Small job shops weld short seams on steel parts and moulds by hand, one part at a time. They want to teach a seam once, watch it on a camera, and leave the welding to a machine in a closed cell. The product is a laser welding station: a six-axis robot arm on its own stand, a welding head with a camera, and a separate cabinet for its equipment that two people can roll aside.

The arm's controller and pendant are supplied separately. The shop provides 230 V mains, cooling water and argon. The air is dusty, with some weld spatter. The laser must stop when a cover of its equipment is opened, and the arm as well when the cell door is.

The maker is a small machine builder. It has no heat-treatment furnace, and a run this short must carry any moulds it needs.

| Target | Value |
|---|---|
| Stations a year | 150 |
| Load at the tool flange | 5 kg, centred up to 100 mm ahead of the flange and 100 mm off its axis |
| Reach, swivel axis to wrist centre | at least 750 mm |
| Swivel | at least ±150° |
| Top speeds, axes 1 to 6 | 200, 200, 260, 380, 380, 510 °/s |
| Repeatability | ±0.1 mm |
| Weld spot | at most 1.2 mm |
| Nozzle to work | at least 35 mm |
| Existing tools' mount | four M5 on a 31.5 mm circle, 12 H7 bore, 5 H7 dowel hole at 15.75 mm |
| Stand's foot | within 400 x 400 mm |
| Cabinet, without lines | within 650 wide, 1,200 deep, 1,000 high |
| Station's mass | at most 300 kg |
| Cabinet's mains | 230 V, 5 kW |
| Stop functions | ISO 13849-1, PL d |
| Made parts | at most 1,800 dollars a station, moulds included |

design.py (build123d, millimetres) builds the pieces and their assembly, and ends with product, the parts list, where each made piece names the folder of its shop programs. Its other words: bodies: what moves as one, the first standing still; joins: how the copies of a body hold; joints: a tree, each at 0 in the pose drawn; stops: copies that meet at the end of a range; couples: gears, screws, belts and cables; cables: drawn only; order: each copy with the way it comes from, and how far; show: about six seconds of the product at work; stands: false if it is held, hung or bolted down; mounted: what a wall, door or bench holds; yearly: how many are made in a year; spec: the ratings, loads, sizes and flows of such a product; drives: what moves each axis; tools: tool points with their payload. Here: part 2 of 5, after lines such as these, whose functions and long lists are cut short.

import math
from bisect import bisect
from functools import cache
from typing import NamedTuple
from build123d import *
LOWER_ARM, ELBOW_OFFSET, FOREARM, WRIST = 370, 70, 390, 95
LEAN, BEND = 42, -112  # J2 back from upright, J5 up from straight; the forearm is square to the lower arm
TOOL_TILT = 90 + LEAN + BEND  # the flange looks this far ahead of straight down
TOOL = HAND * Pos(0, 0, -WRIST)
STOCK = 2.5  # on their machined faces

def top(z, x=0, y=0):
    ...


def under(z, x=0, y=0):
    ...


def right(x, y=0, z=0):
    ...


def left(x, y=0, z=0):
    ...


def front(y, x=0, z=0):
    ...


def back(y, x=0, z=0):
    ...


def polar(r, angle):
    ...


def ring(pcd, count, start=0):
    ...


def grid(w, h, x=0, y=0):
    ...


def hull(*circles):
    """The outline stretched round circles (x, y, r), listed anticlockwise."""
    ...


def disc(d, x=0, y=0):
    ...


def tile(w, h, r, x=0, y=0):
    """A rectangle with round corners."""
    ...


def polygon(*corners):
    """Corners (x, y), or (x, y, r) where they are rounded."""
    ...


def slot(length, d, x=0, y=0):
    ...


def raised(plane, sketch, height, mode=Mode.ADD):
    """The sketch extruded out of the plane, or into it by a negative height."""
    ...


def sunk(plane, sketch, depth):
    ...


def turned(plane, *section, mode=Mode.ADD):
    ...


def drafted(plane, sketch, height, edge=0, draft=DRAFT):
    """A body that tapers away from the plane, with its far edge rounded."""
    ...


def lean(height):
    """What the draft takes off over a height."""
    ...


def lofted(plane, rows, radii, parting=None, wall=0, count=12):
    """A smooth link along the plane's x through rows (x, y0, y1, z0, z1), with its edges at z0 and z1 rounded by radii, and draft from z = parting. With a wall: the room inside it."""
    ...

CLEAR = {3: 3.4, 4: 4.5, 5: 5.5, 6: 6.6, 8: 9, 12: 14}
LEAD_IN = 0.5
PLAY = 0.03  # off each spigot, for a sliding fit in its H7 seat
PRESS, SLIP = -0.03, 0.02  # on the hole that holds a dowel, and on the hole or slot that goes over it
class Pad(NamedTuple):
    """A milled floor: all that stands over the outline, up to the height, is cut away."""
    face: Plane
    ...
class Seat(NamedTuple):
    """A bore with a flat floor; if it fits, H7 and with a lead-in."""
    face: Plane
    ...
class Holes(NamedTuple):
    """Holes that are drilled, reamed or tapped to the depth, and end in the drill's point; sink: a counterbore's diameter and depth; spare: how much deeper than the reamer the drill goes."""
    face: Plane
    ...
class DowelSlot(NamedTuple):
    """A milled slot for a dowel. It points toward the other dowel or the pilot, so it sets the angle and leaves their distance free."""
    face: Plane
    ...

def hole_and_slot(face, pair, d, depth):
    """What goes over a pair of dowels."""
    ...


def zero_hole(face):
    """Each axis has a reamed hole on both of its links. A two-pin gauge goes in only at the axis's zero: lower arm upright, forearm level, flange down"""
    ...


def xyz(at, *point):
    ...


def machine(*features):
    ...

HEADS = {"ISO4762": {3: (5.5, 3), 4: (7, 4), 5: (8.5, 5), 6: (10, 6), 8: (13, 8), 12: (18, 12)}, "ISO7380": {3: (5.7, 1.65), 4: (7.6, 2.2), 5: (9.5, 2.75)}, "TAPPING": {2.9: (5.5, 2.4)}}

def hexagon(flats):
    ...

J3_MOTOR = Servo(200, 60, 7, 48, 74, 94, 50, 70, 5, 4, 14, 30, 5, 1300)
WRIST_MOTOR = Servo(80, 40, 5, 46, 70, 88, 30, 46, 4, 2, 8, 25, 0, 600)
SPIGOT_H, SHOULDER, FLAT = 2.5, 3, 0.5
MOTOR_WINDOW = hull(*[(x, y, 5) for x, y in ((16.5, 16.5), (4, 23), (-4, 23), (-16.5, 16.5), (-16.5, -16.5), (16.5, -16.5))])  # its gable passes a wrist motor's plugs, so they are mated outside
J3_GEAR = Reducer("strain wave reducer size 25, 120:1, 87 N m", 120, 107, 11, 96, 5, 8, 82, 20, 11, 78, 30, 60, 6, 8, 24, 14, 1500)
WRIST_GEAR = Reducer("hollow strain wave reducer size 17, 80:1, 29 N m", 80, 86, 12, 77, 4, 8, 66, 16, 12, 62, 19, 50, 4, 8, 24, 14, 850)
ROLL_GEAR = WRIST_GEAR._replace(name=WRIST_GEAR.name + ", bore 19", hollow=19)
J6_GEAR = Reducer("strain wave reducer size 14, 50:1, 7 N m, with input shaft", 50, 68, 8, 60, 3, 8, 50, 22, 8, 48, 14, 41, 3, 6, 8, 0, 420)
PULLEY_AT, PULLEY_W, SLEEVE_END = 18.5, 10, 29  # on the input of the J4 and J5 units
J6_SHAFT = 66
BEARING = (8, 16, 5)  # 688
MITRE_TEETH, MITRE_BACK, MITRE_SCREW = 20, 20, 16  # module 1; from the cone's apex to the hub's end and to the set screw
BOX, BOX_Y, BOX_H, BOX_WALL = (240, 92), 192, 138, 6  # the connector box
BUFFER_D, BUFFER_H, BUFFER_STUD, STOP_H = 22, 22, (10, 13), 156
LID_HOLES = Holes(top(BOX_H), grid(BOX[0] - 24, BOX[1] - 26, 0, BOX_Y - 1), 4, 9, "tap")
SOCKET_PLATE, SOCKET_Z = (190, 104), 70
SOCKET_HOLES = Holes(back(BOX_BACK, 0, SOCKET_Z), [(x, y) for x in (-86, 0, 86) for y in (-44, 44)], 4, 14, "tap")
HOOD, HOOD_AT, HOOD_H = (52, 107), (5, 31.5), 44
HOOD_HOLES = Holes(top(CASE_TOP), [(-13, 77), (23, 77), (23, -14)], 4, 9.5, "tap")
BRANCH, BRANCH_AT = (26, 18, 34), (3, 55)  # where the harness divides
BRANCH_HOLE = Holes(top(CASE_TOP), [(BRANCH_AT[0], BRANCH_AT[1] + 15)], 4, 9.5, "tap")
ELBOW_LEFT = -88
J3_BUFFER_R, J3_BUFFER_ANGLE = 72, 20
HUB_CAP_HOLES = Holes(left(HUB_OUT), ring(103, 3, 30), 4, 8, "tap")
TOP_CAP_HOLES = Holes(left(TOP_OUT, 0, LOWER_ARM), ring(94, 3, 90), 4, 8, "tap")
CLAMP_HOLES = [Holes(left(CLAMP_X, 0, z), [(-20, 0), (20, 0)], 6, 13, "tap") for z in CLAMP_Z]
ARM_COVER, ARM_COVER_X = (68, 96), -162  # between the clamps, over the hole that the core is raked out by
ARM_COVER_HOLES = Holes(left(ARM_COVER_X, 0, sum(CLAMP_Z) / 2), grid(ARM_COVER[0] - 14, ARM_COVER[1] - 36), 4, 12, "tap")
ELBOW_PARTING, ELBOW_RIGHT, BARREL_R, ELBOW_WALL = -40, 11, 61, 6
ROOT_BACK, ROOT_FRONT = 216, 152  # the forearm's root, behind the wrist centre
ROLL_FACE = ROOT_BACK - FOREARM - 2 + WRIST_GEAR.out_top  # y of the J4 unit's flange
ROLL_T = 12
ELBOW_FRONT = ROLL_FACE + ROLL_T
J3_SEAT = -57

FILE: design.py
J4_CENTRES = 51
J4_SEAT = ROLL_FACE + PULLEY_AT + WRIST_MOTOR.reach
COLUMN_PLANE = Plane((0, 0, 0), (0, -math.cos(math.radians(25)), math.sin(math.radians(25))), (-1, 0, 0))
ELBOW_ROWS = [(0, -59, 59, -8, 86), (30, -60, 76, -8, 86), (65, -57, 90, -8, 86), (110, -53, 88, -8, 86), (155, -51, 68, -8, 86), (205, -50, 36, -8, 86)]
EARS, ROLL_EARS = [(19, -27), (-19, 27)], [(-19, -27), (-19, 27)]  # a motor plate's two screws; at J4 both lie behind the hatch
JUNCTION_AT, JUNCTION = (-98, 126), (68, 136)
JUNCTION_PLANE = Plane((ELBOW_LEFT, *JUNCTION_AT), (0, -math.cos(math.radians(LEAN)), -math.sin(math.radians(LEAN))), (-1, 0, 0))
JUNCTION_HOLES = Holes(JUNCTION_PLANE, [(-20, -57), (22, -57), (20, -18)], 4, 12, "tap")
JUNCTION_WINDOW = (0, -36)
STRIKERS, STRIKER_L = (165, 73), 60  # where the two lugs stand round the barrel, and how far they reach from the parting
J3_CASE_HOLES = Holes(left(ELBOW_LEFT), J3_GEAR.holes, 5, 11, "tap")
J3_MOTOR_HOLES = Holes(left(ELBOW_LEFT + J3_GEAR.length + 0.5), J3_MOTOR.holes, 5, 15, "tap")
MOTOR_COVER_HOLES = Holes(right(ELBOW_RIGHT), ring(111, 4, 20), 4, 9, "tap")
ROLL_OUTLINE = [(0, 0, 47), (-40, 35, 18), (-68, 34, 18), (-68, -34, 18), (-40, -35, 18)]
ROLL_HOLES = Holes(front(ELBOW_FRONT, 0, ELBOW_OFFSET), [(40, 0), (0, 40), (-71, 43), (-71, -43), (0, -40)], 5, 11, "tap")
J4_PLATE_HOLES = Holes(front(J4_SEAT, -J4_CENTRES, ELBOW_OFFSET), ROLL_EARS, 4, 12, "tap")
ROLL_DOWEL = (5, 16)  # two of them fix the roll axis in the elbow
ROLL_DOWELS = Holes(ROLL_HOLES.face, [(-36, 44), (29, -29)], ROLL_DOWEL[0] + PRESS, 9, "ream")
ELBOW_ZEROS = [zero_hole(back(BARREL_R - 1.2, ELBOW_LEFT + 10))]
ELBOW_CUTS = [
    Pad(left(ELBOW_LEFT), disc(116), 6), Seat(left(ELBOW_LEFT), J3_GEAR.body, J3_GEAR.length + 0.5), Seat(J3_MOTOR_HOLES.face, J3_MOTOR.spigot, 14), J3_CASE_HOLES, J3_MOTOR_HOLES,
    Pad(JUNCTION_PLANE, tile(JUNCTION[0] + 8, JUNCTION[1] + 8, 16), 19), Pad(JUNCTION_PLANE.offset(-14), disc(28, *JUNCTION_WINDOW), 14), JUNCTION_HOLES,
    Pad(right(ELBOW_RIGHT), disc(2 * BARREL_R + 4), 5), Pad(right(J3_SEAT), disc(90), 5), MOTOR_COVER_HOLES,
    Pad(front(ELBOW_FRONT, -20, ELBOW_OFFSET + 4), tile(160, 150, 12), 8), ROLL_HOLES, ROLL_DOWELS,
    Pad(J4_PLATE_HOLES.face, tile(56, 70, 6), 5), Pad(J4_PLATE_HOLES.face.offset(-12), MOTOR_WINDOW, 12), J4_PLATE_HOLES,
]


@cache
def elbow_skin():
    face, crown = ELBOW_FRONT - STOCK, lean(90)
    collar = hull((0, 0, 47.5), (-32, 0, 51))
    with BuildPart() as skin:
        add(lofted(COLUMN_PLANE, ELBOW_ROWS, (17, 15), -ELBOW_PARTING))
        add(drafted(front(-128, 0, ELBOW_OFFSET), collar, -46, draft=42))  # the collar round the roll axis
        raised(front(-128, 0, ELBOW_OFFSET), collar, 30)
        raised(top(-100), polygon((ELBOW_PARTING, face - crown), (ELBOW_PARTING + 90, face), (ELBOW_PARTING + 90, -260), (ELBOW_PARTING - 90, -260), (ELBOW_PARTING - 90, face)), 300, Mode.SUBTRACT)
        turned(right(0), (0, ELBOW_LEFT - STOCK), (BARREL_R - 5, ELBOW_LEFT - STOCK), (BARREL_R - 1.4, ELBOW_LEFT + 3, 3), (BARREL_R, ELBOW_PARTING), (BARREL_R - 1.4, ELBOW_RIGHT + STOCK), (0, ELBOW_RIGHT + STOCK))
        add(drafted(JUNCTION_PLANE.offset(-16), hull((-20, -57, 9), (22, -57, 9), (22, -14, 9), (-14, -28, 9)), 16 + STOCK))
        for angle in STRIKERS:
            add(drafted(right(ELBOW_PARTING), disc(20, *polar(J3_BUFFER_R - 2, angle)), -STRIKER_L, 3))
        for side in (-44, 20):
            add(drafted(right(ELBOW_PARTING), hull((*polar(J3_BUFFER_R - 2, STRIKERS[1]), 10.5), (*polar(35, STRIKERS[1] + 15), 24)), side, 5))
    return skin.part


@cache
def elbow_room():
    with BuildPart() as room:
        add(lofted(COLUMN_PLANE, ELBOW_ROWS, (11, 9), wall=ELBOW_WALL))
        raised(front(J4_SEAT + 9), disc(600), 200, Mode.SUBTRACT)  # the bulkhead for the J4 motor
        turned(right(0), (0, -100), (56, -100), (55, -72), (47, -72), (46, J3_SEAT + STOCK), (0, J3_SEAT + STOCK), mode=Mode.SUBTRACT)  # the J3 unit's housing
        turned(right(0), (0, -3), (62, -3), (63, 20), (0, 20), mode=Mode.SUBTRACT)  # the rim for the motor cover
        turned(right(0), (0, -104), (38.5, -104), (38, -70), (22.5, -70), (22, J3_SEAT + STOCK), (50, J3_SEAT + STOCK), (51, ELBOW_RIGHT + 14), (0, ELBOW_RIGHT + 14))
        raised(front(J4_SEAT - STOCK, 0, ELBOW_OFFSET), hull((0, 0, 25), (-29, 30, 7), (-73, 30, 7), (-73, -30, 7), (-29, -30, 7)), 50)  # the belt's chamber
        raised(front(J4_SEAT + 16, 0, ELBOW_OFFSET), tile(38, 38, 6, -J4_CENTRES), 24)
        raised(front(J4_SEAT + 16, 0, ELBOW_OFFSET), disc(20, -7), 24)
        raised(front(ELBOW_FRONT + 7, 0, ELBOW_OFFSET), disc(69), 25)
    return room.part


@cache
def elbow_casting():
    with BuildPart() as casting:
        add(elbow_skin())
        add(elbow_room(), mode=Mode.SUBTRACT)
    return casting.part


def make_elbow_housing():
    with BuildPart() as elbow:
        add(elbow_casting())
        machine(*ELBOW_CUTS, *ELBOW_ZEROS)
    return elbow.part


J4_CASE_HOLES = Holes(top(ROLL_T), WRIST_GEAR.holes, 4, ROLL_T + 1.5, "tap")
ROLL_PLATE_HOLES = Holes(top(ROLL_T), ROLL_HOLES.at, CLEAR[5], ROLL_T + 1, sink=(9.5, 5.5))
HATCH, HATCH_X = (30, 66), -64  # for checking and tensioning the J4 belt, with the forearm rolled over; to change it, the wrist is unplugged and the J4 unit drawn
HATCH_HOLES = Holes(top(ROLL_T), [(HATCH_X + 6, y) for y in (-40, 40)], 3, 7, "tap")
ROLL_PLATE_CUTS = [Seat(top(ROLL_T), WRIST_GEAR.body, ROLL_T + 0.5), Pad(top(-0.5), tile(*HATCH, 7, HATCH_X), ROLL_T + 0.5), J4_CASE_HOLES, ROLL_PLATE_HOLES, HATCH_HOLES,
                   Holes(top(ROLL_T), ROLL_DOWELS.at, ROLL_DOWEL[0] + SLIP, ROLL_T + 0.5, "ream")]
ROLL_ZERO_X = -48
ROLL_PLATE_ZEROS = [zero_hole(front(-52.7, ROLL_ZERO_X, ROLL_T / 2))]


def make_roll_plate():
    with BuildPart() as plate:
        raised(Plane.XY, hull(*ROLL_OUTLINE), ROLL_T)
        machine(*ROLL_PLATE_CUTS, *ROLL_PLATE_ZEROS)
    return plate.part


PLATE_T, SLOT = 4.76, 3
MOTOR_PLATE_HOLES = Holes(top(PLATE_T), WRIST_MOTOR.holes, 4, PLATE_T + 1.5, "tap")


def motor_plate(outline, ears):
    """Its slots tension the belt."""
    with BuildPart() as plate:
        raised(Plane.XY, polygon(*[(x, y, 4) for x, y in outline]), PLATE_T)
        Hole(WRIST_MOTOR.spigot / 2 + 0.15)
        for x, y in ears:
            raised(Plane.XY, slot(SLOT, CLEAR[4], x, y), PLATE_T, Mode.SUBTRACT)
        machine(MOTOR_PLATE_HOLES)
    return plate.part


PLATE_HALF = [(25.5, 24), (-8, 24), (-12, 33), (-26.5, 33)]


@cache
def make_motor_plate():
    return motor_plate(PLATE_HALF + [(-x, -y) for x, y in PLATE_HALF], EARS)


def make_roll_motor_plate():
    return motor_plate(PLATE_HALF + [(x, -y) for x, y in PLATE_HALF[::-1]], ROLL_EARS)


# ---------------------------------------------------------------- forearm
BEAM_RIGHT, BEAM_LEFT, BEAM_R, FORE_PARTING = -50, -91.5, 45, -62
ROOT_RIGHT, ROOT_HALF = 49, 73
MOTOR_Y, MOTOR_Z = 180, 33
BELT_CENTRES = math.hypot(MOTOR_Y, MOTOR_Z)
J5_PULLEY = BEAM_RIGHT - PULLEY_AT  # x of the pulleys' inner faces
J6_PULLEY = BEAM_RIGHT - SLEEVE_END - 1
J5_SEAT, J6_SEAT = (x - PULLEY_W + WRIST_MOTOR.reach for x in (J5_PULLEY, J6_PULLEY))
J5_CASE_HOLES = Holes(right(BEAM_RIGHT), WRIST_GEAR.holes, 4, 16, "tap")
ROOT_HOLES = Holes(back(ROOT_BACK - 2), WRIST_GEAR.out_holes.at, CLEAR[4], 9)
LINER_D, LINER_BORE, LINER_L = 18, 15, 12 + ROLL_GEAR.out_top + SLEEVE_END
LINER_HOLE = Seat(ROOT_HOLES.face, LINER_D, 10, False)
J5_PLATE_HOLES = Holes(left(J5_SEAT, MOTOR_Y, MOTOR_Z), EARS, 4, 13, "tap")
J6_PLATE_HOLES = Holes(left(J6_SEAT, MOTOR_Y, -MOTOR_Z), EARS, 4, 9, "tap")
BELT_COVER_AT = [(-39, 0), (60, 48), (60, -48), (135, 60), (135, -60), (211, 0)]
BELT_COVER_HOLES = Holes(left(BEAM_LEFT), [(-y, z) for y, z in BELT_COVER_AT], 3, 7, "tap")
GUARD_HOLES = Holes(right(BEAM_RIGHT - 1), [(75, 0), (125, 0)], 3, 9, "tap")
FORE_ZEROS = [zero_hole(under(-ROOT_HALF - 9.6, ROLL_ZERO_X, ROOT_FRONT + 24)), zero_hole(top(BEAM_R - 0.5, BEAM_RIGHT - 7))]
FORE_CUTS = [
    Pad(right(BEAM_RIGHT), disc(2 * BEAM_R + 6), 6), Seat(right(BEAM_RIGHT), WRIST_GEAR.body, 19), J5_CASE_HOLES, GUARD_HOLES,
    Pad(left(BEAM_LEFT), hull((0, 0, BEAM_R + 4), (-200, 60, 22), (-200, -60, 22)), 5), BELT_COVER_HOLES,
    *[cut for h, turn in ((J5_PLATE_HOLES, 180), (J6_PLATE_HOLES, 0)) for cut in (Pad(h.face, polygon((27, 26, 4.8), (-5, 26, 4.8), (-9, 34, 4.8), (-28, 34, 4.8), (-27, -26, 4.8), (5, -26, 4.8), (9, -34, 4.8), (28, -34, 4.8)), h.face.origin.X - BEAM_LEFT), Pad(left(-41, *tuple(h.face.origin)[1:]), Rot(0, 0, turn) * MOTOR_WINDOW, -41 - BEAM_LEFT), h)],
    Pad(back(ROOT_BACK, -13), tile(140, 110, 10), 8), Seat(back(ROOT_BACK), WRIST_GEAR.out, 2), LINER_HOLE, ROOT_HOLES,
]


def beam_outline(less=0):
    corner = ROOT_HALF - 16
    return hull((0, 0, BEAM_R - less), (ROOT_FRONT + 16, -corner, 16 - less), (ROOT_BACK - 16, -corner, 16 - less), (ROOT_BACK - 16, corner, 16 - less), (ROOT_FRONT + 16, corner, 16 - less))


@cache
def forearm_skin():
    root = tile(ROOT_BACK - ROOT_FRONT - 1, 2 * ROOT_HALF - 2, 15, (ROOT_BACK + ROOT_FRONT - 1) / 2)
    with BuildPart() as skin:
        add(drafted(right(FORE_PARTING), beam_outline(), BEAM_RIGHT - 1 - FORE_PARTING, 5))
        add(drafted(right(FORE_PARTING), beam_outline(), BEAM_LEFT - STOCK - FORE_PARTING))
        add(drafted(right(FORE_PARTING), disc(2 * BEAM_R - 1.5), BEAM_RIGHT + STOCK - FORE_PARTING))
        add(drafted(right(FORE_PARTING), root, ROOT_RIGHT - FORE_PARTING, 12, 1))
        for reach in (106, -8):
            add(drafted(right(FORE_PARTING), tile(24, 88, 8, ROOT_BACK - 8.5), reach, 5, 1))  # the pad for the J4 output
        add(drafted(right(FORE_PARTING), tile(34, 22, 6, ROOT_FRONT + 24, -ROOT_HALF + 1), 34, 4))  # the zero mark's lug
        add(drafted(right(FORE_PARTING), tile(34, 22, 6, ROOT_FRONT + 24, -ROOT_HALF + 1), -6, 4))
    return skin.part


@cache
def forearm_room():
    with BuildPart() as room:
        add(drafted(right(BEAM_LEFT - 12), beam_outline(5), -46 - BEAM_LEFT, 3))  # the belts' trough
        turned(right(0), (0, -64), (44, -64), (45, -50), (0, -50), mode=Mode.SUBTRACT)
        for y, z in BELT_COVER_AT:
            add(drafted(right(-56, y, z), disc(12), -55), mode=Mode.SUBTRACT)
        add(drafted(right(-50), tile(70, 74, 8, MOTOR_Y + 2, -MOTOR_Z - 5), J6_SEAT - STOCK + 50), mode=Mode.SUBTRACT)
        turned(right(0), (0, -70), (30, -70), (30, -36), (0, -36))
        add(drafted(right(-42), tile(ROOT_BACK - ROOT_FRONT - 17, 2 * ROOT_HALF - 18, 9, (ROOT_BACK + ROOT_FRONT - 3) / 2), 85, 5, 0))
        for z in (MOTOR_Z, -MOTOR_Z):
            raised(right(-72), tile(38, 38, 6, MOTOR_Y, z), 32)
        raised(front(ROOT_FRONT + 8), disc(62), 20)  # the way to the root's screws
    return room.part


@cache
def forearm_casting():
    with BuildPart() as casting:
        add(forearm_skin())
        add(forearm_room(), mode=Mode.SUBTRACT)
    return casting.part


def make_forearm():
    with BuildPart() as forearm:
        add(forearm_casting())
        machine(*FORE_CUTS, *FORE_ZEROS)
    return forearm.part


def bell_mouth(z, way, wide):
    """The corners of a bore's flare, from inside to the rim at z."""
    return [(LINER_BORE / 2 + wide * out, z - way * 4 * back) for out, back in ((0, 1), (0.15, 0.6), (0.5, 0.25), (1, 0))]


LINER_COLLAR = (24, 3)
LINER_SECTION = [*bell_mouth(-LINER_COLLAR[1], -1, 2), (LINER_COLLAR[0] / 2, -LINER_COLLAR[1]), (LINER_COLLAR[0] / 2, 0), (LINER_D / 2 + 0.04, 0), (LINER_D / 2 + 0.04, 8), (LINER_D / 2 - 0.1, 9), (LINER_D / 2 - 0.1, LINER_L), *bell_mouth(LINER_L, 1, 1)[::-1]]


def make_roll_liner():  # keeps the wrist motors' leads off the J4 unit's fast sleeve; their plugs pass it one after another
    return revolved(LINER_SECTION)


# ---------------------------------------------------------------- wrist
WRIST_LEFT, WRIST_FACE, WRIST_RIGHT, WRIST_R = BEAM_RIGHT + WRIST_GEAR.out_top - 2, -14, 58, 44
WRIST_DECK, WRIST_HALF = -18, 34
J6_FACE = -J6_SHAFT - 6
TWIST_BEARING = -MITRE_BACK - 1 - BEARING[2]
GREASE_X, GREASE_Z = -45, -64
WRIST_HOLES = Holes(right(WRIST_FACE), [p for p in WRIST_GEAR.out_holes.at if p[1] > WRIST_DECK], CLEAR[4], 19)
GEAR_COVER_HOLES = Holes(right(WRIST_FACE), [polar(37, a) for a in (0, 90, 180)], 3, 7, "tap")
J6_CASE_HOLES = Holes(under(J6_FACE), J6_GEAR.holes, 3, 9, "tap")
GREASE_COVER_HOLES = Holes(left(GREASE_X, 0, GREASE_Z), [(-13, 0), (13, 0)], 3, 6, "tap")
GREASE_WAY = Holes(Plane((GREASE_X - 2, 0, GREASE_Z), (0, 1, 0), (-1, 0, -1)), [(0, 0)], 4, 52)  # from under the grease cover up to the mitre gears
DECK_SCREW_HOLES = Holes(top(WRIST_DECK), [(21, y) for y in (-17, 17)], 3, 7, "tap")
WRIST_DRILLED = [GREASE_WAY, zero_hole(top(WRIST_R, WRIST_LEFT + 5)), zero_hole(right(WRIST_RIGHT, 0, -42))]
WRIST_CUTS = [
    Pad(left(WRIST_LEFT), disc(2 * WRIST_R + 2), 6), Seat(left(WRIST_LEFT), WRIST_GEAR.out, 2),
    Pad(GREASE_COVER_HOLES.face, disc(44), 5), Holes(GREASE_COVER_HOLES.face, [(0, 2)], 10, 3), GREASE_COVER_HOLES,
    Pad(top(WRIST_DECK, WRIST_FACE + 42), tile(84, 116, 10), WRIST_R - WRIST_DECK + 2), DECK_SCREW_HOLES,
    Seat(right(WRIST_FACE), 28, 7, False), Seat(right(WRIST_FACE - 7), BEARING[1], BEARING[2]), Holes(right(TWIST_BEARING), [(0, 0)], 13, 7), WRIST_HOLES, GEAR_COVER_HOLES,
    Pad(under(J6_FACE, 16), tile(102, 90, 10), 16), Seat(under(J6_FACE), J6_GEAR.body, J6_GEAR.length + 0.5), Seat(under(J6_FACE + J6_GEAR.length + 0.5), 24, 33, False), J6_CASE_HOLES,
]


@cache
def wrist_skin():
    drum = lambda r, x0, x1, z=0: Solid.extrude(right(x0 - 2, 0, z) * disc(2 * r), (x1 - x0 + 4, 0, 0)) & Solid.extrude(top(-90) * polygon((x0, -r - 1), (x1, -r - 1), (x1 + lean(r), 0), (x1, r + 1), (x0, r + 1), (x0 - lean(r), 0)), (0, 0, 180))
    deck = hull((WRIST_LEFT + 15, J6_FACE + 12, 15), (WRIST_RIGHT - 24, J6_FACE + 21, 24), (WRIST_RIGHT - 16, WRIST_DECK - 13, 16), (WRIST_LEFT + 15, WRIST_DECK - 12, 15))
    with BuildPart() as skin:
        add([drum(WRIST_R, WRIST_LEFT - STOCK, WRIST_FACE + STOCK), drum(18.5, GREASE_X - STOCK, -24, GREASE_Z)])
        for side in (1, -1):
            add(drafted(front(0), deck, side * WRIST_HALF, 13))
        turned(Plane.XY, (0, J6_FACE - STOCK - 1.5), (37, J6_FACE - STOCK), (37, -54, 6), (30, -40), (0, -36))
    return skin.part


def wrist_casting():
    return wrist_skin()


def make_wrist_body():
    with BuildPart() as wrist:
        add(wrist_casting())
        machine(*WRIST_CUTS, *WRIST_DRILLED)
    return wrist.part


FLANGE_D, FLANGE_T = 54, WRIST + J6_FACE - J6_GEAR.out_top + 2
# The tool face: four M5 on a 31.5 circle, a 12 H7 bore and a 5 H7 dowel hole.
TOOL_HOLES = Holes(under(0), ring(31.5, 4, 45), 5, FLANGE_T + 1, "tap")
TOOL_DOWEL = Holes(under(0), [(15.75, 0)], 5, FLANGE_T, "ream")
FLANGE_HOLES = Holes(under(0), J6_GEAR.out_holes.at, CLEAR[3], FLANGE_T, sink=(6.2, 3.3))
FLANGE_ZERO = zero_hole(right(FLANGE_D / 2, 0, 4.5))
PILOT_D, PILOT_H = 12, 4
FLANGE_SECTION = [(PILOT_D / 2, LEAD_IN), (PILOT_D / 2 + LEAD_IN, 0), (FLANGE_D / 2 - 0.5, 0), (FLANGE_D / 2, 0.5), (FLANGE_D / 2, FLANGE_T), (J6_GEAR.out / 2 + 0.5, FLANGE_T), (J6_GEAR.out / 2, FLANGE_T - 0.5), (J6_GEAR.out / 2, FLANGE_T - 2), (PILOT_D / 2, FLANGE_T - 2)]


def make_tool_flange():
    with BuildPart() as flange:
        turned(Plane.XY, *FLANGE_SECTION)
        machine(TOOL_HOLES, TOOL_DOWEL, FLANGE_HOLES, FLANGE_ZERO)
    return flange.part


SHAFT_R, SHAFT_START, SHAFT_END = BEARING[0] / 2, J6_PULLEY - PULLEY_W, -7
SHAFT_SECTION = [(0, SHAFT_START), (SHAFT_R - 0.5, SHAFT_START), (SHAFT_R, SHAFT_START + 0.5), (SHAFT_R, SHAFT_END - 0.5), (SHAFT_R - 0.5, SHAFT_END), (0, SHAFT_END)]

SHAFT_FLATS = [Pad(right(SHAFT_R - FLAT, 0, z), tile(24, 20, 5), 3) for z in (J6_PULLEY - 10, 10 - MITRE_BACK)]


def make_twist_shaft():  # carries J6's drive through the J5 unit
    with BuildPart() as shaft:
        turned(Plane.XY, *SHAFT_SECTION)
        machine(*SHAFT_FLATS)
    return shaft.part


# ---------------------------------------------------------------- covers and fittings of the arm
COVER_WALL, COVER_FOOT = 2.5, 3


def cup(circles, height, edge, screws, d):
    """A cover, open at z = 0, with a flute down to its foot for each screw (x, y, the way the flute opens)."""
    head = HEADS["ISO7380"][d][0] + 1
    flute = lambda x, y, angle, wide: hull((x, y, wide / 2), (x + polar(20, angle)[0], y + polar(20, angle)[1], wide / 2))
    add(drafted(Plane.XY, hull(*circles), height, edge))
    with BuildPart(mode=Mode.PRIVATE) as room:
        add(drafted(Plane.XY, hull(*[(x, y, r - COVER_WALL) for x, y, r in circles]), height - COVER_WALL, edge - COVER_WALL))
        for screw in screws:
            raised(Plane.XY, flute(*screw, head + 4), height, Mode.SUBTRACT)
    add(room.part, mode=Mode.SUBTRACT)
    for x, y, angle in screws:
        raised(top(COVER_FOOT), flute(x, y, angle, head), height, Mode.SUBTRACT)
        raised(Plane.XY, disc(CLEAR[d], x, y), COVER_FOOT, Mode.SUBTRACT)


def outward(holes, x=0, y=0):
    return [(*p, math.degrees(math.atan2(p[1] - y, p[0] - x))) for p in holes]


def hub_cap(r, holes):
    with BuildPart() as cap:
        turned(Plane.XY, (0, 3.5), (r - 22, 2.5), (r - 16, 0), (r, 0), (r, COVER_FOOT, 1.5), (r - 10.5, COVER_FOOT), (r - 15, 5.5, 8), (0, 6.5))
        for x, y in holes.at:
            raised(Plane.XY, disc(CLEAR[4], x, y), 4, Mode.SUBTRACT)
    return cap.part


def make_shoulder_cap():
    return hub_cap(56.5, HUB_CAP_HOLES)


def make_elbow_cap():
    return hub_cap(52, TOP_CAP_HOLES)


def make_arm_cover():
    return sheet(tile(*ARM_COVER, 10), SKIN_T, *[(CLEAR[4], *p) for p in ARM_COVER_HOLES.at])


def make_motor_cover():
    with BuildPart() as cover:
        cup([(0, 0, BARREL_R - 1)], 31, 13, outward(MOTOR_COVER_HOLES.at), 4)
    return cover.part


CONDUIT_D, GLAND_D = 28, 25
HOOD_GLAND = left(HOOD_AT[0] - HOOD[0] / 2 - 0.5, 52, 21)
HOOD_OUTLETS, OUTLET = [right(HOOD_AT[0] + HOOD[0] / 2, 52, 24), front(HOOD_AT[1] - HOOD[1] / 2, 5, 22)], (20, 17, 7.5)


def make_harness_hood():
    with BuildPart() as hood:
        cup([(*p, 8) for p in grid(HOOD[0] - 16, HOOD[1] - 16, *HOOD_AT)], HOOD_H, 5, [(x, y, 90 if y > 0 else -90) for x, y in HOOD_HOLES.at], 4)
        raised(HOOD_GLAND, disc(36), -4)
        sunk(HOOD_GLAND, disc(GLAND_D + 0.4), 6)
        for outlet in HOOD_OUTLETS:
            sunk(outlet.offset(1), tile(*OUTLET), 6)
    return hood.part


def make_harness_branch():  # moulded round the harness, whose cores run through it uncut; it takes up the swivel's twist
    x, y = BRANCH_HOLE.at[0]
    with BuildPart() as branch:
        raised(Plane.XY, tile(*BRANCH[:2], 2, *BRANCH_AT), BRANCH[2])
        raised(Plane.XY, tile(14, 14, 3, x, y - 1.5), COVER_FOOT)
        raised(Plane.XY, disc(CLEAR[4], x, y), COVER_FOOT, Mode.SUBTRACT)
    return branch.part


@cache
def make_grommet():
    wide, high, r = OUTLET
    with BuildPart() as grommet:
        raised(top(1), tile(wide + 3, high + 3, r + 1.5), -COVER_WALL - 3.1)
        raised(top(-0.3), tile(wide + 4, high + 4, r), -COVER_WALL - 0.6, Mode.SUBTRACT)
        raised(top(0), tile(wide - 0.1, high - 0.1, r), -COVER_WALL - 1)
        sunk(top(1), tile(wide - 3, high - 3, r - 1.5), 8)
    return grommet.part


JUNCTION_H, JUNCTION_GLAND = 19, (0, 6)
JUNCTION_LID_AT = [(x, y) for x in (-28, 28) for y in (-30, 60)]
JUNCTION_LID_HOLES = Holes(top(JUNCTION_H), JUNCTION_LID_AT, 2.3, 9)
LID_T = 3.04


def make_junction_box():
    with BuildPart() as box:
        raised(Plane.XY, tile(*JUNCTION, 12), JUNCTION_H)
        raised(top(COVER_FOOT), tile(JUNCTION[0] - 6, JUNCTION[1] - 6, 9), JUNCTION_H, Mode.SUBTRACT)
        for x, y in JUNCTION_LID_AT:
            raised(Plane.XY, disc(8, x, y), JUNCTION_H)
        for x, y in JUNCTION_HOLES.at:
            raised(Plane.XY, disc(CLEAR[4], x, y), COVER_FOOT, Mode.SUBTRACT)
        raised(Plane.XY, disc(28, *JUNCTION_WINDOW), COVER_FOOT, Mode.SUBTRACT)
        machine(JUNCTION_LID_HOLES)
    return box.part


def sheet(outline, thickness, *holes):
    """A flat plate with round holes (d, x, y)."""
    with BuildPart() as plate:
        raised(Plane.XY, outline, thickness)
        for d, x, y in holes:
            raised(Plane.XY, disc(d, x, y), thickness, Mode.SUBTRACT)
    return plate.part


def make_junction_lid():
    return sheet(tile(*JUNCTION, 12), LID_T, (GLAND_D + 0.4, *JUNCTION_GLAND), *[(CLEAR[3], *p) for p in JUNCTION_LID_AT])


def make_belt_cover():
    return sheet(mirror(beam_outline(1.5), Plane.YZ), SKIN_T, *[(CLEAR[3], *p) for p in BELT_COVER_HOLES.at])


GUARD_T = 6


def make_cable_guard():
    """Lines the beam and closes the opening in the root."""
    face, side = ROOT_FRONT + 0.2, BEAM_RIGHT - 1
    with BuildPart() as guard:
        raised(top(-34), polygon((side, 58), (side + GUARD_T, 62), (side + GUARD_T, face - GUARD_T, 12), (38, face - GUARD_T, 3), (38, face), (side, face)), 70)
        raised(right(-60), hull((62, 0, 22), (150, -16, 18), (150, 18, 18)), 110, Mode.INTERSECT)
        for y, z in GUARD_HOLES.at:
            raised(right(side, y, z), disc(CLEAR[3]), GUARD_T, Mode.SUBTRACT)
    return guard.part


def make_gear_cover():
    """Shuts the mitre gears' grease in. It is bedded in liquid gasket, and screwed both to the upright face and to the deck; z runs along the bend axis."""
    deck = WRIST_DECK
    with BuildPart() as cover:
        turned(Plane.XY, (0, 0), (WRIST_R - 1, 0), (WRIST_R - 1, 13, 5), (24, 14, 10), (15, 22), (0, 22))
        turned(Plane((0, deck, -WRIST_FACE), (1, 0, 0), (0, 1, 0)), (0, 0), (24, 0), (15, 11, 5), (8, 17), (0, 17))
        ears = [(-y, x - WRIST_FACE) for x, y in DECK_SCREW_HOLES.at]
        raised(back(deck), hull((*ears[0], 4.5), (*ears[1], 4.5), (-12, -WRIST_FACE, 12), (12, -WRIST_FACE, 12)), COVER_FOOT)
        raised(Plane.XY, disc(200), -30, Mode.SUBTRACT)
        raised(back(deck), disc(200), -60, Mode.SUBTRACT)
        with BuildPart(mode=Mode.SUBTRACT):
            turned(Plane.XY, (0, 0), (30, 0), (30, 10, 2), (21, 11), (13, 19), (0, 19))
            turned(Plane((0, deck, -WRIST_FACE), (1, 0, 0), (0, 1, 0)), (0, 0), (20.5, 0), (12.5, 9.5), (7, 14.2), (0, 14.2))
        for x, y, angle in outward(GEAR_COVER_HOLES.at):
            raised(top(COVER_FOOT), hull((x, y, 3.3), (*polar(60, angle), 3.3)), 20, Mode.SUBTRACT)
            raised(Plane.XY, disc(CLEAR[3], x, y), COVER_FOOT, Mode.SUBTRACT)
        for x, z in ears:
            raised(back(deck), disc(CLEAR[3], x, z), COVER_FOOT, Mode.SUBTRACT)
    return cover.part


def make_roll_hatch():
    return sheet(tile(HATCH[0] + 7, HATCH[1] + 26, 8, HATCH_X), SKIN_T, *[(CLEAR[3], *p) for p in HATCH_HOLES.at])


def make_grease_cover():
    return sheet(disc(36), SKIN_T, *[(CLEAR[3], *p) for p in GREASE_COVER_HOLES.at])


BATTERY_BOARD, BOARD_T, STANDOFF = (120, 54), 1.6, (4.2, 8)
CELLS_AT, CELL_PEGS = [(-16, -10), (-16, 10)], [(2.75, 6), (49.23, -6)]  # each holder's plus pin, and its two pegs from there
BATTERY_AT = grid(BATTERY_BOARD[0] - 9, BATTERY_BOARD[1] - 9)
SOCKETS_AT, SOCKETS_D, EARTH_AT = [(-42, 0), (12, 0), (58, 14)], (36, 32, 16), (60, -20)  # power, signals, and the link from the laser: three shell sizes, so that no plug fits another's socket


def make_box_lid():
    return sheet(tile(BOX[0] - 8, BOX[1] - 10, 10, 0, -1), LID_T, *[(CLEAR[4], x, y - BOX_Y) for x, y in LID_HOLES.at], *[(STANDOFF[0], x, y - 3) for x, y in BATTERY_AT])


def make_socket_plate():
    return sheet(tile(*SOCKET_PLATE, 6), LID_T, *[(CLEAR[4], *p) for p in SOCKET_HOLES.at], *[(d + 0.4, *p) for d, p in zip(SOCKETS_D, SOCKETS_AT)], (CLEAR[5], *EARTH_AT))


def make_battery_board():
    return sheet(tile(*BATTERY_BOARD, 2), BOARD_T, *[(3.2, *p) for p in BATTERY_AT], *[(2.64, x + u, y + v) for x, y in CELLS_AT for u, v in CELL_PEGS])


@cache
def make_socket(d):  # keyed by the rib in its mouth
    r = d / 2
    with BuildPart() as socket:
        turned(Plane.XY, (0, -22), (r - 3, -22), (r, -14), (r, 0), (r + 5, 0), (r + 5, 3), (r + 1, 3), (r + 1, 22), (r - 2, 22), (r - 2, 8), (0, 8))
        raised(top(8), tile(3, 4, 0.5, 0, r - 2.5), 13)
    return socket.part


@cache
def make_gland(d, bore, wide, high):
    """Its thread points to -z."""
    with BuildPart() as gland:
        turned(Plane.XY, (bore / 2, -8), (d / 2, -8), (d / 2, 0), (wide / 2 - 1, 0), (wide / 2 - 1, high, 2), (bore / 2, high))
        raised(Plane.XY, hexagon(wide), 4)
        raised(Plane.XY, disc(bore), 4, Mode.SUBTRACT)
    return gland.part


CLAMP_H = 22


@cache
def make_clamp_half():
    """The conduit runs along y, in the face z = CLAMP_H."""
    with BuildPart() as half:
        raised(Plane.XY, tile(56, 30, 3), CLAMP_H)
        raised(front(15, 0, CLAMP_H), disc(CONDUIT_D), 30, Mode.SUBTRACT)
        for x, y in CLAMP_HOLES[0].at:
            raised(Plane.XY, disc(CLEAR[6], x, y), CLAMP_H, Mode.SUBTRACT)
    return half.part


@cache
def make_buffer():
    """A collared steel pin in a urethane sleeve, drawn as one."""
    d, length = BUFFER_STUD
    with BuildPart() as buffer:
        turned(Plane.XY, (0, -length), (d / 2, -length), (d / 2, 0), (BUFFER_D / 2, 0), (BUFFER_D / 2, BUFFER_H, 2), (0, BUFFER_H))
    return buffer.part


@cache
def make_nipple():
    with BuildPart() as nipple:
        turned(Plane.XY, (0, -5), (3, -5), (3, 0), (2, 3), (2, 5), (3.2, 7, 1.5), (1.5, 9.5), (0, 9.5))
        raised(Plane.XY, hexagon(7), 3)
    return nipple.part


def make_eyebolt():
    with BuildPart() as eye:
        turned(Plane.XY, (0, -13), (4, -13), (4, 0), (10, 0), (9, 6), (0, 6))
        with Locations(Pos(0, 0, 18.5) * Rot(90, 0, 0)):
            Torus(14, 4)
    return eye.part


# ---------------------------------------------------------------- welding head
HEAD_AT = (51, -94, -99)  # the top of the block on the beam's axis, from the flange
HEAD_IN_TOOL = Rot(TOOL_TILT, 0, 0) * Pos(*HEAD_AT)
HEAD = TOOL * HEAD_IN_TOOL
BLOCK_LEFT, BLOCK_RIGHT, BLOCK_HALF, BLOCK_H, BLOCK_CORNER = -25, 62, 22, 63, 38
INPUT_X, CROSS_Z, HOLDER_D = 44, -34, 22
LOCATOR_T = 7.94
WEB_RIGHT = HEAD_AT[0] + BLOCK_LEFT - LOCATOR_T
WEB_LEFT, WEB_FRONT, WEB_BACK, WEB_L, BRACKET_T, BRACKET_R = -16, 16.5, 30, 156, 10, 28
BRACKET_HOLES = Holes(top(0), [(x, -y) for x, y in TOOL_HOLES.at], CLEAR[5], BRACKET_T + 1)
BRACKET_DOWEL_OUT = 7  # the dowel is pushed home in the flange's hole, and the bracket's blind slot shuts it in
BRACKET_DOWEL = DowelSlot(top(0), (0, 0), *TOOL_DOWEL.at, TOOL_DOWEL.d + SLIP, BRACKET_DOWEL_OUT + 0.5)
WEB_HOLES = Holes(right(WEB_RIGHT), [((WEB_FRONT + WEB_BACK) / 2, z) for z in (-106, -127, -148)], 6, 10, "tap")
HEAD_DOWEL = (4, 14)  # two in the web and two in the block keep the tool point when the head is refitted
WEB_DOWELS = Holes(WEB_HOLES.face, [(WEB_HOLES.at[0][0], z) for z in (-95.5, -137.5)], HEAD_DOWEL[0] + PRESS, 7.5, "ream")
BRACKET_TOP = hull((0, 0, BRACKET_R), (BRACKET_R - 1, WEB_BACK - 1, 1), (1 - BRACKET_R, WEB_BACK - 1, 1))
WEB_SIDE = polygon((-26.5, -5), (-26.5, -BRACKET_T), (WEB_LEFT, -BRACKET_T, 8), (WEB_LEFT, -104, 30), (2, -WEB_L, 2), (WEB_RIGHT, -WEB_L, 2), (WEB_RIGHT, -BRACKET_T, 8), (26.5, -BRACKET_T), (26.5, -5))


def make_head_bracket():
    with BuildPart() as bracket:
        raised(Plane.XY, BRACKET_TOP, -BRACKET_T)
        raised(front(WEB_BACK), WEB_SIDE, WEB_BACK - WEB_FRONT)
        raised(Plane.XY, disc(PILOT_D - PLAY), PILOT_H)
        machine(BRACKET_HOLES, BRACKET_DOWEL, WEB_HOLES, WEB_DOWELS)
    return bracket.part


BLOCK_HOLES = Holes(left(BLOCK_LEFT), [(y, z) for y in (-16, 16) for z in (-19, -46)], 4, 10, "tap")
BLOCK_DOWELS = WEB_DOWELS._replace(face=BLOCK_HOLES.face, at=[(15, -8), (-15, -55)])
LOCATOR = HEAD * right(BLOCK_LEFT - LOCATOR_T).location
LOCATOR_WEB = [xyz(HEAD_IN_TOOL.inverse() * at)[1:] for at in WEB_HOLES.places()]
LOCATOR_PAIRS = [xyz(HEAD_IN_TOOL.inverse() * at)[1:] for at in WEB_DOWELS.places()], [(-y, z) for y, z in BLOCK_DOWELS.at]
LOCATOR_DOWELS = [cut for pair in LOCATOR_PAIRS for cut in hole_and_slot(top(LOCATOR_T), pair, HEAD_DOWEL[0], LOCATOR_T + 1)]
LAMP_AT, HOSE_AT = (38, 24), (38, 0)
LOCATOR_TAPS = Holes(under(0), [(y, -z) for y, z in (LAMP_AT, HOSE_AT)], 6, LOCATOR_T + 2, "tap")
LOCATOR_OUTLINE = polygon((-BLOCK_HALF, -BLOCK_H + 2, 2), (72, -BLOCK_H + 2, 5), (96, 4, 5), (60, 34, 5), (27, 34, 5), (27, -1, 4), (-BLOCK_HALF, -1, 2))


def make_locating_plate():
    with BuildPart() as plate:
        add(sheet(LOCATOR_OUTLINE, LOCATOR_T, *[(CLEAR[WEB_HOLES.d], *p) for p in LOCATOR_WEB], *[(CLEAR[4], -y, z) for y, z in BLOCK_HOLES.at]))
        machine(LOCATOR_TAPS, *LOCATOR_DOWELS)
    return plate.part


MIRROR = (20, 5)
MIRROR_DEPTH = (BLOCK_RIGHT + BLOCK_H - BLOCK_CORNER - INPUT_X + CROSS_Z) / math.sqrt(2)
CORNER_PLANE = Plane((INPUT_X, 0, CROSS_Z), (1, 0, 1), (1, 0, -1)).offset(MIRROR_DEPTH)
CAP_HOLES = Holes(CORNER_PLANE, grid(20, 33), 3, 8, "tap")
CAP, CAP_T, CAP_BORE, CAP_GAP = (30, 2 * BLOCK_HALF - 2), 4, 22, 1.6
BLOCK_OUTLINE = polygon((BLOCK_LEFT, 0), (BLOCK_LEFT, -BLOCK_H), (BLOCK_RIGHT - BLOCK_CORNER, -BLOCK_H), (BLOCK_RIGHT, BLOCK_CORNER - BLOCK_H), (BLOCK_RIGHT, -3), (BLOCK_RIGHT - 3, 0))
BARREL_THREAD, THREAD_L = 26, 7
# Camera tube and collimator stand too close to be screwed in: each is pushed into its seat, turned square, and locked by set screws
CAMERA_SPIGOT, INPUT_SPIGOT, LOCK_Z, LOCK_GROOVE = (26, 9.5), (24, 16), -5, 0.8
HOLDER_TOP, HOLDER_SEAT, HOLDER_FLAT = -10, -15, 12
HOLDER_SCREW = Holes(back(BLOCK_HALF, 0, (HOLDER_TOP + HOLDER_SEAT) / 2), [(0, 0)], 3, 11, "tap")
BARREL_LOCKS = [(Holes(back(BLOCK_HALF, x, z), [(0, 0)], 4, 12, "tap"), r) for x, z, r in ((0, LOCK_Z, CAMERA_SPIGOT[0] / 2 - LOCK_GROOVE), (INPUT_X, LOCK_Z, INPUT_SPIGOT[0] / 2 - LOCK_GROOVE), (INPUT_X, -12, (INPUT_SPIGOT[0] - PLAY) / 2))]
BLOCK_CUTS = [
    Seat(top(0), CAMERA_SPIGOT[0], -HOLDER_SEAT), Holes(top(HOLDER_SEAT), [(0, 0)], 7 / 8 * IN, BLOCK_H + HOLDER_SEAT), Holes(under(-BLOCK_H), [(0, 0)], BARREL_THREAD, THREAD_L + 1.5, "tap", fine=1),
    Seat(top(0, INPUT_X), INPUT_SPIGOT[0], INPUT_SPIGOT[1] + 0.5), Holes(top(0), [(INPUT_X, 0)], 16, 28), *[hole for hole, _ in BARREL_LOCKS],
    Holes(left(BLOCK_LEFT, 0, CROSS_Z), [(0, 0)], 16, INPUT_X - BLOCK_LEFT - 4), BLOCK_HOLES, BLOCK_DOWELS, HOLDER_SCREW, Seat(CORNER_PLANE, CAP_BORE, 13, False), CAP_HOLES,
]


def make_mirror_block():
    with BuildPart() as block:
        raised(front(BLOCK_HALF), BLOCK_OUTLINE, 2 * BLOCK_HALF)
        machine(*BLOCK_CUTS)
    return block.part


CAP_BOSS, CAP_BOSS_D = MIRROR_DEPTH + CAP_GAP - MIRROR[1], CAP_BORE - 0.6
CAP_SCREW_HOLES = Holes(under(0), CAP_HOLES.at, CLEAR[3], CAP_T + 0.5)
TILT_HOLES = Holes(under(0), [(-11, 10), (11, 10), (0, -17)], 3, CAP_T + 1, "tap")


def make_mirror_cap():
    """It stands off the block on three set screws, against which its four screws pull: they tilt the beam onto the camera's cross-hair. An O-ring keeps the dust out."""
    with BuildPart() as cap:
        raised(Plane.XY, tile(*CAP, 2), CAP_T)
        raised(Plane.XY, disc(CAP_BOSS_D), -CAP_BOSS)
        machine(CAP_SCREW_HOLES, TILT_HOLES)
    return cap.part


HOLDER_BORE, SPLITTER_T = 16, 3
HOLDER_END = CROSS_Z + SPLITTER_T - HOLDER_D / 2 - 1
HOLDER_SECTION = [(HOLDER_BORE / 2, HOLDER_END), (HOLDER_D / 2, HOLDER_END), (HOLDER_D / 2, HOLDER_SEAT), ((CAMERA_SPIGOT[0] - PLAY) / 2, HOLDER_SEAT), ((CAMERA_SPIGOT[0] - PLAY) / 2, HOLDER_TOP), (HOLDER_BORE / 2, HOLDER_TOP)]
HOLDER_CUTS = [Pad(back(HOLDER_FLAT, 0, HOLDER_SCREW.face.origin.Z), tile(26, 16, 5), 2), Pad(Plane((0, 0, CROSS_Z + SPLITTER_T), (1, 0, 1), (1, 0, -1)), tile(60, 46, 10), 20)]


def make_splitter_holder():  # its collar seats in the block, the set screw on its flat clocks it, and the mirror lies on its milled slope
    return revolved(HOLDER_SECTION, *HOLDER_CUTS)


def make_beam_splitter():
    d = HOLDER_D - 1
    with BuildPart() as splitter:
        raised(top(CROSS_Z - d), disc(d), 2 * d + SPLITTER_T)
        raised(front(d, 0, CROSS_Z), polygon((-d, -d), (d, d), (d, d + SPLITTER_T), (-d, SPLITTER_T - d)), 2 * d, Mode.INTERSECT)
    return splitter.part


def plain_spigot(d, length):
    """The section from its tip up to the shoulder at z = 0, with a groove for the set screw."""
    r, root = (d - PLAY) / 2, d / 2 - LOCK_GROOVE
    return [(r - LEAD_IN, -length), (r, LEAD_IN - length), (r, LOCK_Z - 2.5), (root, LOCK_Z - 2.5), (root, LOCK_Z + 2.5), (r, LOCK_Z + 2.5), (r, 0)]


def spigot(d, z, toward, length=THREAD_L):
    """The section of a fine thread from its tip to its relief at the shoulder z; toward: where the tip lies."""
    r = d / 2
    return [(r - 0.7, z + toward * length), (r, z + toward * (length - 0.7)), (r, z + toward * 1.6), (r - 0.8, z + toward * 1.6), (r - 0.8, z)]


C_MOUNT, C_MOUNT_DEPTH, LENS = (25.4, 25.4 / 32, 5), 17.5, (18, 5)
# The camera's chip and the fibre's end lie in their lenses' foci. A fibre of 0.4 mm and NA 0.22 gives a beam of 13.5, which clears the 14.1 of the fold mirror,
# and a spot of 1.1 mm, 39 below the nozzle and within the gas hose's reach
CAMERA_F, COLLIMATOR_F, FOCUS_F = 110, 30, 80
CAMERA_Z, FIBRE_END = CAMERA_F - C_MOUNT_DEPTH - LENS[1] / 2, COLLIMATOR_F - LENS[1] / 2
BARREL_END, WINDOW, RING_TOP, RING_END, PORT_Z = -90, (30, 2), -83, -108, -98.5
WINDOW_Z = BARREL_END - 1.6 - WINDOW[1]
FOCUS_LENS_Z, SOCKET_TOP = -76, 113
UNION, UNION_L, PLUG_SEAT = 20, 7, 12  # the thread of the fibre plug's nut, and the depth of the shoulder that it presses the plug on
RIBS = [6 + 6 * k for k in range(10)]
CAMERA_TUBE_SECTION = [(LENS[0] / 2 + 0.05, -CAMERA_SPIGOT[1]), *plain_spigot(*CAMERA_SPIGOT), (20, 0), (20, 31), (19, 32), (18, 32), (18, 83), (17, 84), (15, 84), (15, CAMERA_Z), *spigot(C_MOUNT[0], CAMERA_Z, 1, C_MOUNT[2])[::-1], (8, CAMERA_Z + C_MOUNT[2]), (8, 0), (LENS[0] / 2 + 0.05, 0)]
COLLIMATOR_SECTION = [(LENS[0] / 2 + 0.05, -INPUT_SPIGOT[1]), *plain_spigot(*INPUT_SPIGOT), (15, 0), *[p for z in RIBS for p in ((15, z - 3), (12, z - 3), (12, z), (15, z))], (15, 66), (16, 67), (16, SOCKET_TOP - 1), (15, SOCKET_TOP),
                      (UNION / 2, SOCKET_TOP), (UNION / 2, SOCKET_TOP - UNION_L - 2), (UNION / 2 - 0.5, SOCKET_TOP - UNION_L - 2), (UNION / 2 - 0.5, SOCKET_TOP - PLUG_SEAT), (7.5, SOCKET_TOP - PLUG_SEAT), (7.5, 0), (LENS[0] / 2 + 0.05, 0)]
FOCUS_SECTION = [(12, BARREL_END), *spigot(32, RING_TOP, -1), (17.5, RING_TOP), (17.5, -BLOCK_H), *spigot(BARREL_THREAD, -BLOCK_H, 1)[::-1], (9, THREAD_L - BLOCK_H), (9, FOCUS_LENS_Z), (11.5, FOCUS_LENS_Z), (11.5, FOCUS_LENS_Z - 3), (12, FOCUS_LENS_Z - 3)]
GAS_RING_SECTION = [(13, RING_END), (21.5, RING_END), (22.5, RING_END + 1), (22.5, RING_TOP - 1), (21.5, RING_TOP), (16, RING_TOP), (16, BARREL_END - 1.5), (WINDOW[0] / 2 + 0.1, BARREL_END - 1.5), (WINDOW[0] / 2 + 0.1, WINDOW_Z), (12.5, WINDOW_Z), (12.5, RING_END + 6.5), (13, RING_END + 6.5)]
# The nozzle's neck leads the gas round to the second port; the gap at its rim lets a share of it sweep the window
NOZZLE_BORE, NOZZLE_TOP = 18, WINDOW_Z - 1
NOZZLE_SECTION = [(NOZZLE_BORE / 2, RING_END - 11), (21, RING_END - 11), (21, RING_END - 6), (18.5, RING_END - 6), (18.5, RING_END), *spigot(BARREL_THREAD, RING_END, 1, 5)[::-1],
                  (11, RING_END + 5), (11, RING_END + 11), (12.4, RING_END + 11), (12.4, NOZZLE_TOP), (NOZZLE_BORE / 2, NOZZLE_TOP)]
PORT_PADS = [Pad(side(sign * 21.5, 0, PORT_Z), tile(26, 12, 3), 2) for side, sign in ((left, -1), (right, 1))]
PORTS = [Holes(pad.face, [(0, 0)], 5, 11, "tap") for pad in PORT_PADS]
KNOB_HOLE, KNOB_L, NOSE_R, KEYWAY_R = Holes(front(-16, 0, 89), [(0, 0)], 4, 10, "tap"), 10, 7.45, 6.5


def revolved(section, *features):
    with BuildPart() as piece:
        turned(Plane.XY, *section)
        machine(*features)
    return piece.part


def make_camera_tube():
    return revolved(CAMERA_TUBE_SECTION)


def make_collimator_barrel():
    return revolved(COLLIMATOR_SECTION, KNOB_HOLE)


def make_focus_barrel():
    return revolved(FOCUS_SECTION)


def make_gas_ring():
    return revolved(GAS_RING_SECTION, *PORT_PADS, *PORTS)


def make_nozzle():
    return revolved(NOZZLE_SECTION)


@cache
def make_lens(d, high):
    return revolved([(0, 0), (d / 2, 0), (d / 2, high), (0, high)])


def make_knob():
    """Its tip keys the fibre plug's nose, so that the fibre isn't twisted as the nut is turned."""
    return revolved([(0, -KNOB_L), (2, -KNOB_L), (2, 0), (4, 0), (4, 3), (7, 3), (7, 9, 1.5), (0, 9)])


def make_camera():
    with BuildPart() as camera:
        raised(Plane.XY, tile(46, 40, 3), 46)
        for z in (0, 43):
            raised(top(z), tile(49, 43, 4), 4)
        for x in (-11, 8):
            turned(top(47, x), (0, 0), (5.5, 0), (5.5, 9), (4, 9), (4, 16), (0, 16))
        raised(Plane.XY, disc(C_MOUNT[0]), C_MOUNT[2] + 2, Mode.SUBTRACT)  # C-mount
        for x, z in grid(20, 28, 0, 23):
            sunk(front(-20), disc(2.5, x, z), 3)  # its spare fixing holes
    return camera.part


FIBRE_R = 150  # the least bend radius of the armoured fibres, from plug to plug


def bowed(angle):
    """So far round a bend of the fibre's radius, which starts along z and turns toward x."""
    return Pos(FIBRE_R, 0, 0) * Rot(0, angle, 0) * Pos(-FIBRE_R, 0, 0)


def ribbed(root, r0, r1, angle, count):
    """A spiral bend relief that follows the fibre's bend through the angle; drawn as rings."""
    pitch = FIBRE_R * math.radians(angle) / count
    for k in range(count):
        r = r0 + (r1 - r0) * k / count
        turned(Plane(root * bowed(angle * (k + 1) / count)), (0, -pitch - 1), (r - 2, -pitch - 1), (r - 2, -0.6 * pitch), (r, -0.6 * pitch), (r, 0), (0, 0))


RELIEF, RELIEF_BEND = Pos(0, 0, 54) * Rot(0, 0, 110), 20  # the bend relief curves toward the arm


def make_fibre_socket():
    with BuildPart() as socket:
        turned(Plane.XY, (0, FIBRE_END - SOCKET_TOP), (NOSE_R - 1, FIBRE_END - SOCKET_TOP), (NOSE_R, FIBRE_END - SOCKET_TOP + 1), (NOSE_R, -PLUG_SEAT), (9.4, -PLUG_SEAT), (9.4, -UNION_L), (NOSE_R, -UNION_L), (NOSE_R, 15), (9.5, 15), (9.5, 56), (0, 56))
        raised(top(FIBRE_END - SOCKET_TOP), tile(4.2, 4, 0.2, 0, -KEYWAY_R - 2), KNOB_HOLE.face.origin.Z + 6 - FIBRE_END, Mode.SUBTRACT)
        ribbed(RELIEF, 10, 7, RELIEF_BEND, 7)
        raised(left(0, 0, 48), disc(11), 32)  # ends the break monitor, whose two wires run in the fibre's sheath
    return socket.part


def make_fibre_nut():
    """It is captive on the plug, and turns by itself."""
    return revolved([(NOSE_R + 0.1, -UNION_L), (UNION / 2, -UNION_L), (UNION / 2, 1), (11, 1), (11, 14), (NOSE_R + 0.1, 14)])


@cache
def make_fitting():
    """A push-in elbow with an M5 thread; the tube leaves along +y."""
    with BuildPart() as fitting:
        turned(Plane.XY, (1.2, -4), (2.5, -4), (2.5, 0), (4, 0), (4, 5), (3, 5), (3, 8), (5, 8), (5, 18, 2), (0, 18), (0, 14), (1.2, 14))
        raised(back(0, 0, 13), disc(9.5), 12)
        raised(back(0, 0, 13), disc(4), 12, Mode.SUBTRACT)
    return fitting.part


def elbow_foot(at):
    """Screws into the locating plate's left face."""
    turned(left(BLOCK_LEFT - LOCATOR_T, *at), (0, -7), (3, -7), (3, 0), (7, 0), (7, 15, 2), (0, 15))


FOOT_X = BLOCK_LEFT - LOCATOR_T - 8
NECK = [(FOOT_X, LAMP_AT[0], LAMP_AT[1] + 14), (-53, 32, 64), (-82, 21, 80), (-118, 10, 85), (-156, 0, 77), (-184, -7, 54), (-194, -10, 23)]
# The hose is parked behind the barrel, and is bent to the seam by hand
HOSE, HOSE_PORT = [(FOOT_X, *HOSE_AT), (-57, 35, -12), (-70, 32, -37), (-61, 32, -60), (-37, 33, -72), (-12, 35, -76), (8, 38, -90), (12, 36, -117)], 15


def make_gooseneck():
    path = Edge.make_spline([Vector(p) for p in NECK], [Vector(0, 0, 1), Vector(0, 0, -1)], scale=False)
    with BuildPart() as neck:
        elbow_foot(LAMP_AT)
        raised(top(LAMP_AT[1], *NECK[0][:2]), disc(9), 14)
        sweep(top(NECK[0][2], *NECK[0][:2]) * disc(8), path)
    return neck.part


def make_lamp():
    with BuildPart() as lamp:
        turned(Plane.XY, (0, 0), (7, 0), (9, -24), (12, -44, 40), (23, -71), (23, -74), (20, -74), (18, -69), (0, -69))
        for z, r in ((-54, 15.6), (-63, 19.4)):
            for angle in range(0, 360, 45):
                raised(Plane((*polar(r - 1.5, angle), z), (0, 0, 1), (*polar(1, angle), 0)), tile(2.5, 7, 1), 5, Mode.SUBTRACT)  # vents
    return lamp.part


def make_gas_hose():
    """Ball and socket links, with a nozzle; the tube is pushed into a port on the foot."""
    path, count = Edge.make_spline([Vector(p) for p in HOSE]), 17
    joints = [path.position_at(k / count) for k in range(count + 1)]
    with BuildPart() as hose:
        elbow_foot(HOSE_AT)
        for k, (a, b) in enumerate(zip(joints, joints[1:])):
            step = (b - a).length
            link = [(0, 0), (3, 0), (4, 0.3 * step), (7, 0.75 * step, 3), (5, 1.2 * step), (0, 1.2 * step)] if k < count - 1 else [(0, -1), (4.4, -1), (2.5, step), (0, step)]
            turned(Plane(a, z_dir=b - a), *link)
        port = front(HOSE_AT[0], FOOT_X, HOSE_AT[1])
        raised(port, disc(9.5), HOSE_PORT)
        raised(port.offset(-3), disc(4), HOSE_PORT + 3, Mode.SUBTRACT)
        sweep(Plane(joints[0], z_dir=path.tangent_at(0)) * disc(3), path, mode=Mode.SUBTRACT)
        raised(Plane(joints[-1], z_dir=joints[-1] - joints[-2]).offset(1), disc(4), -3, Mode.SUBTRACT)
    return hose.part
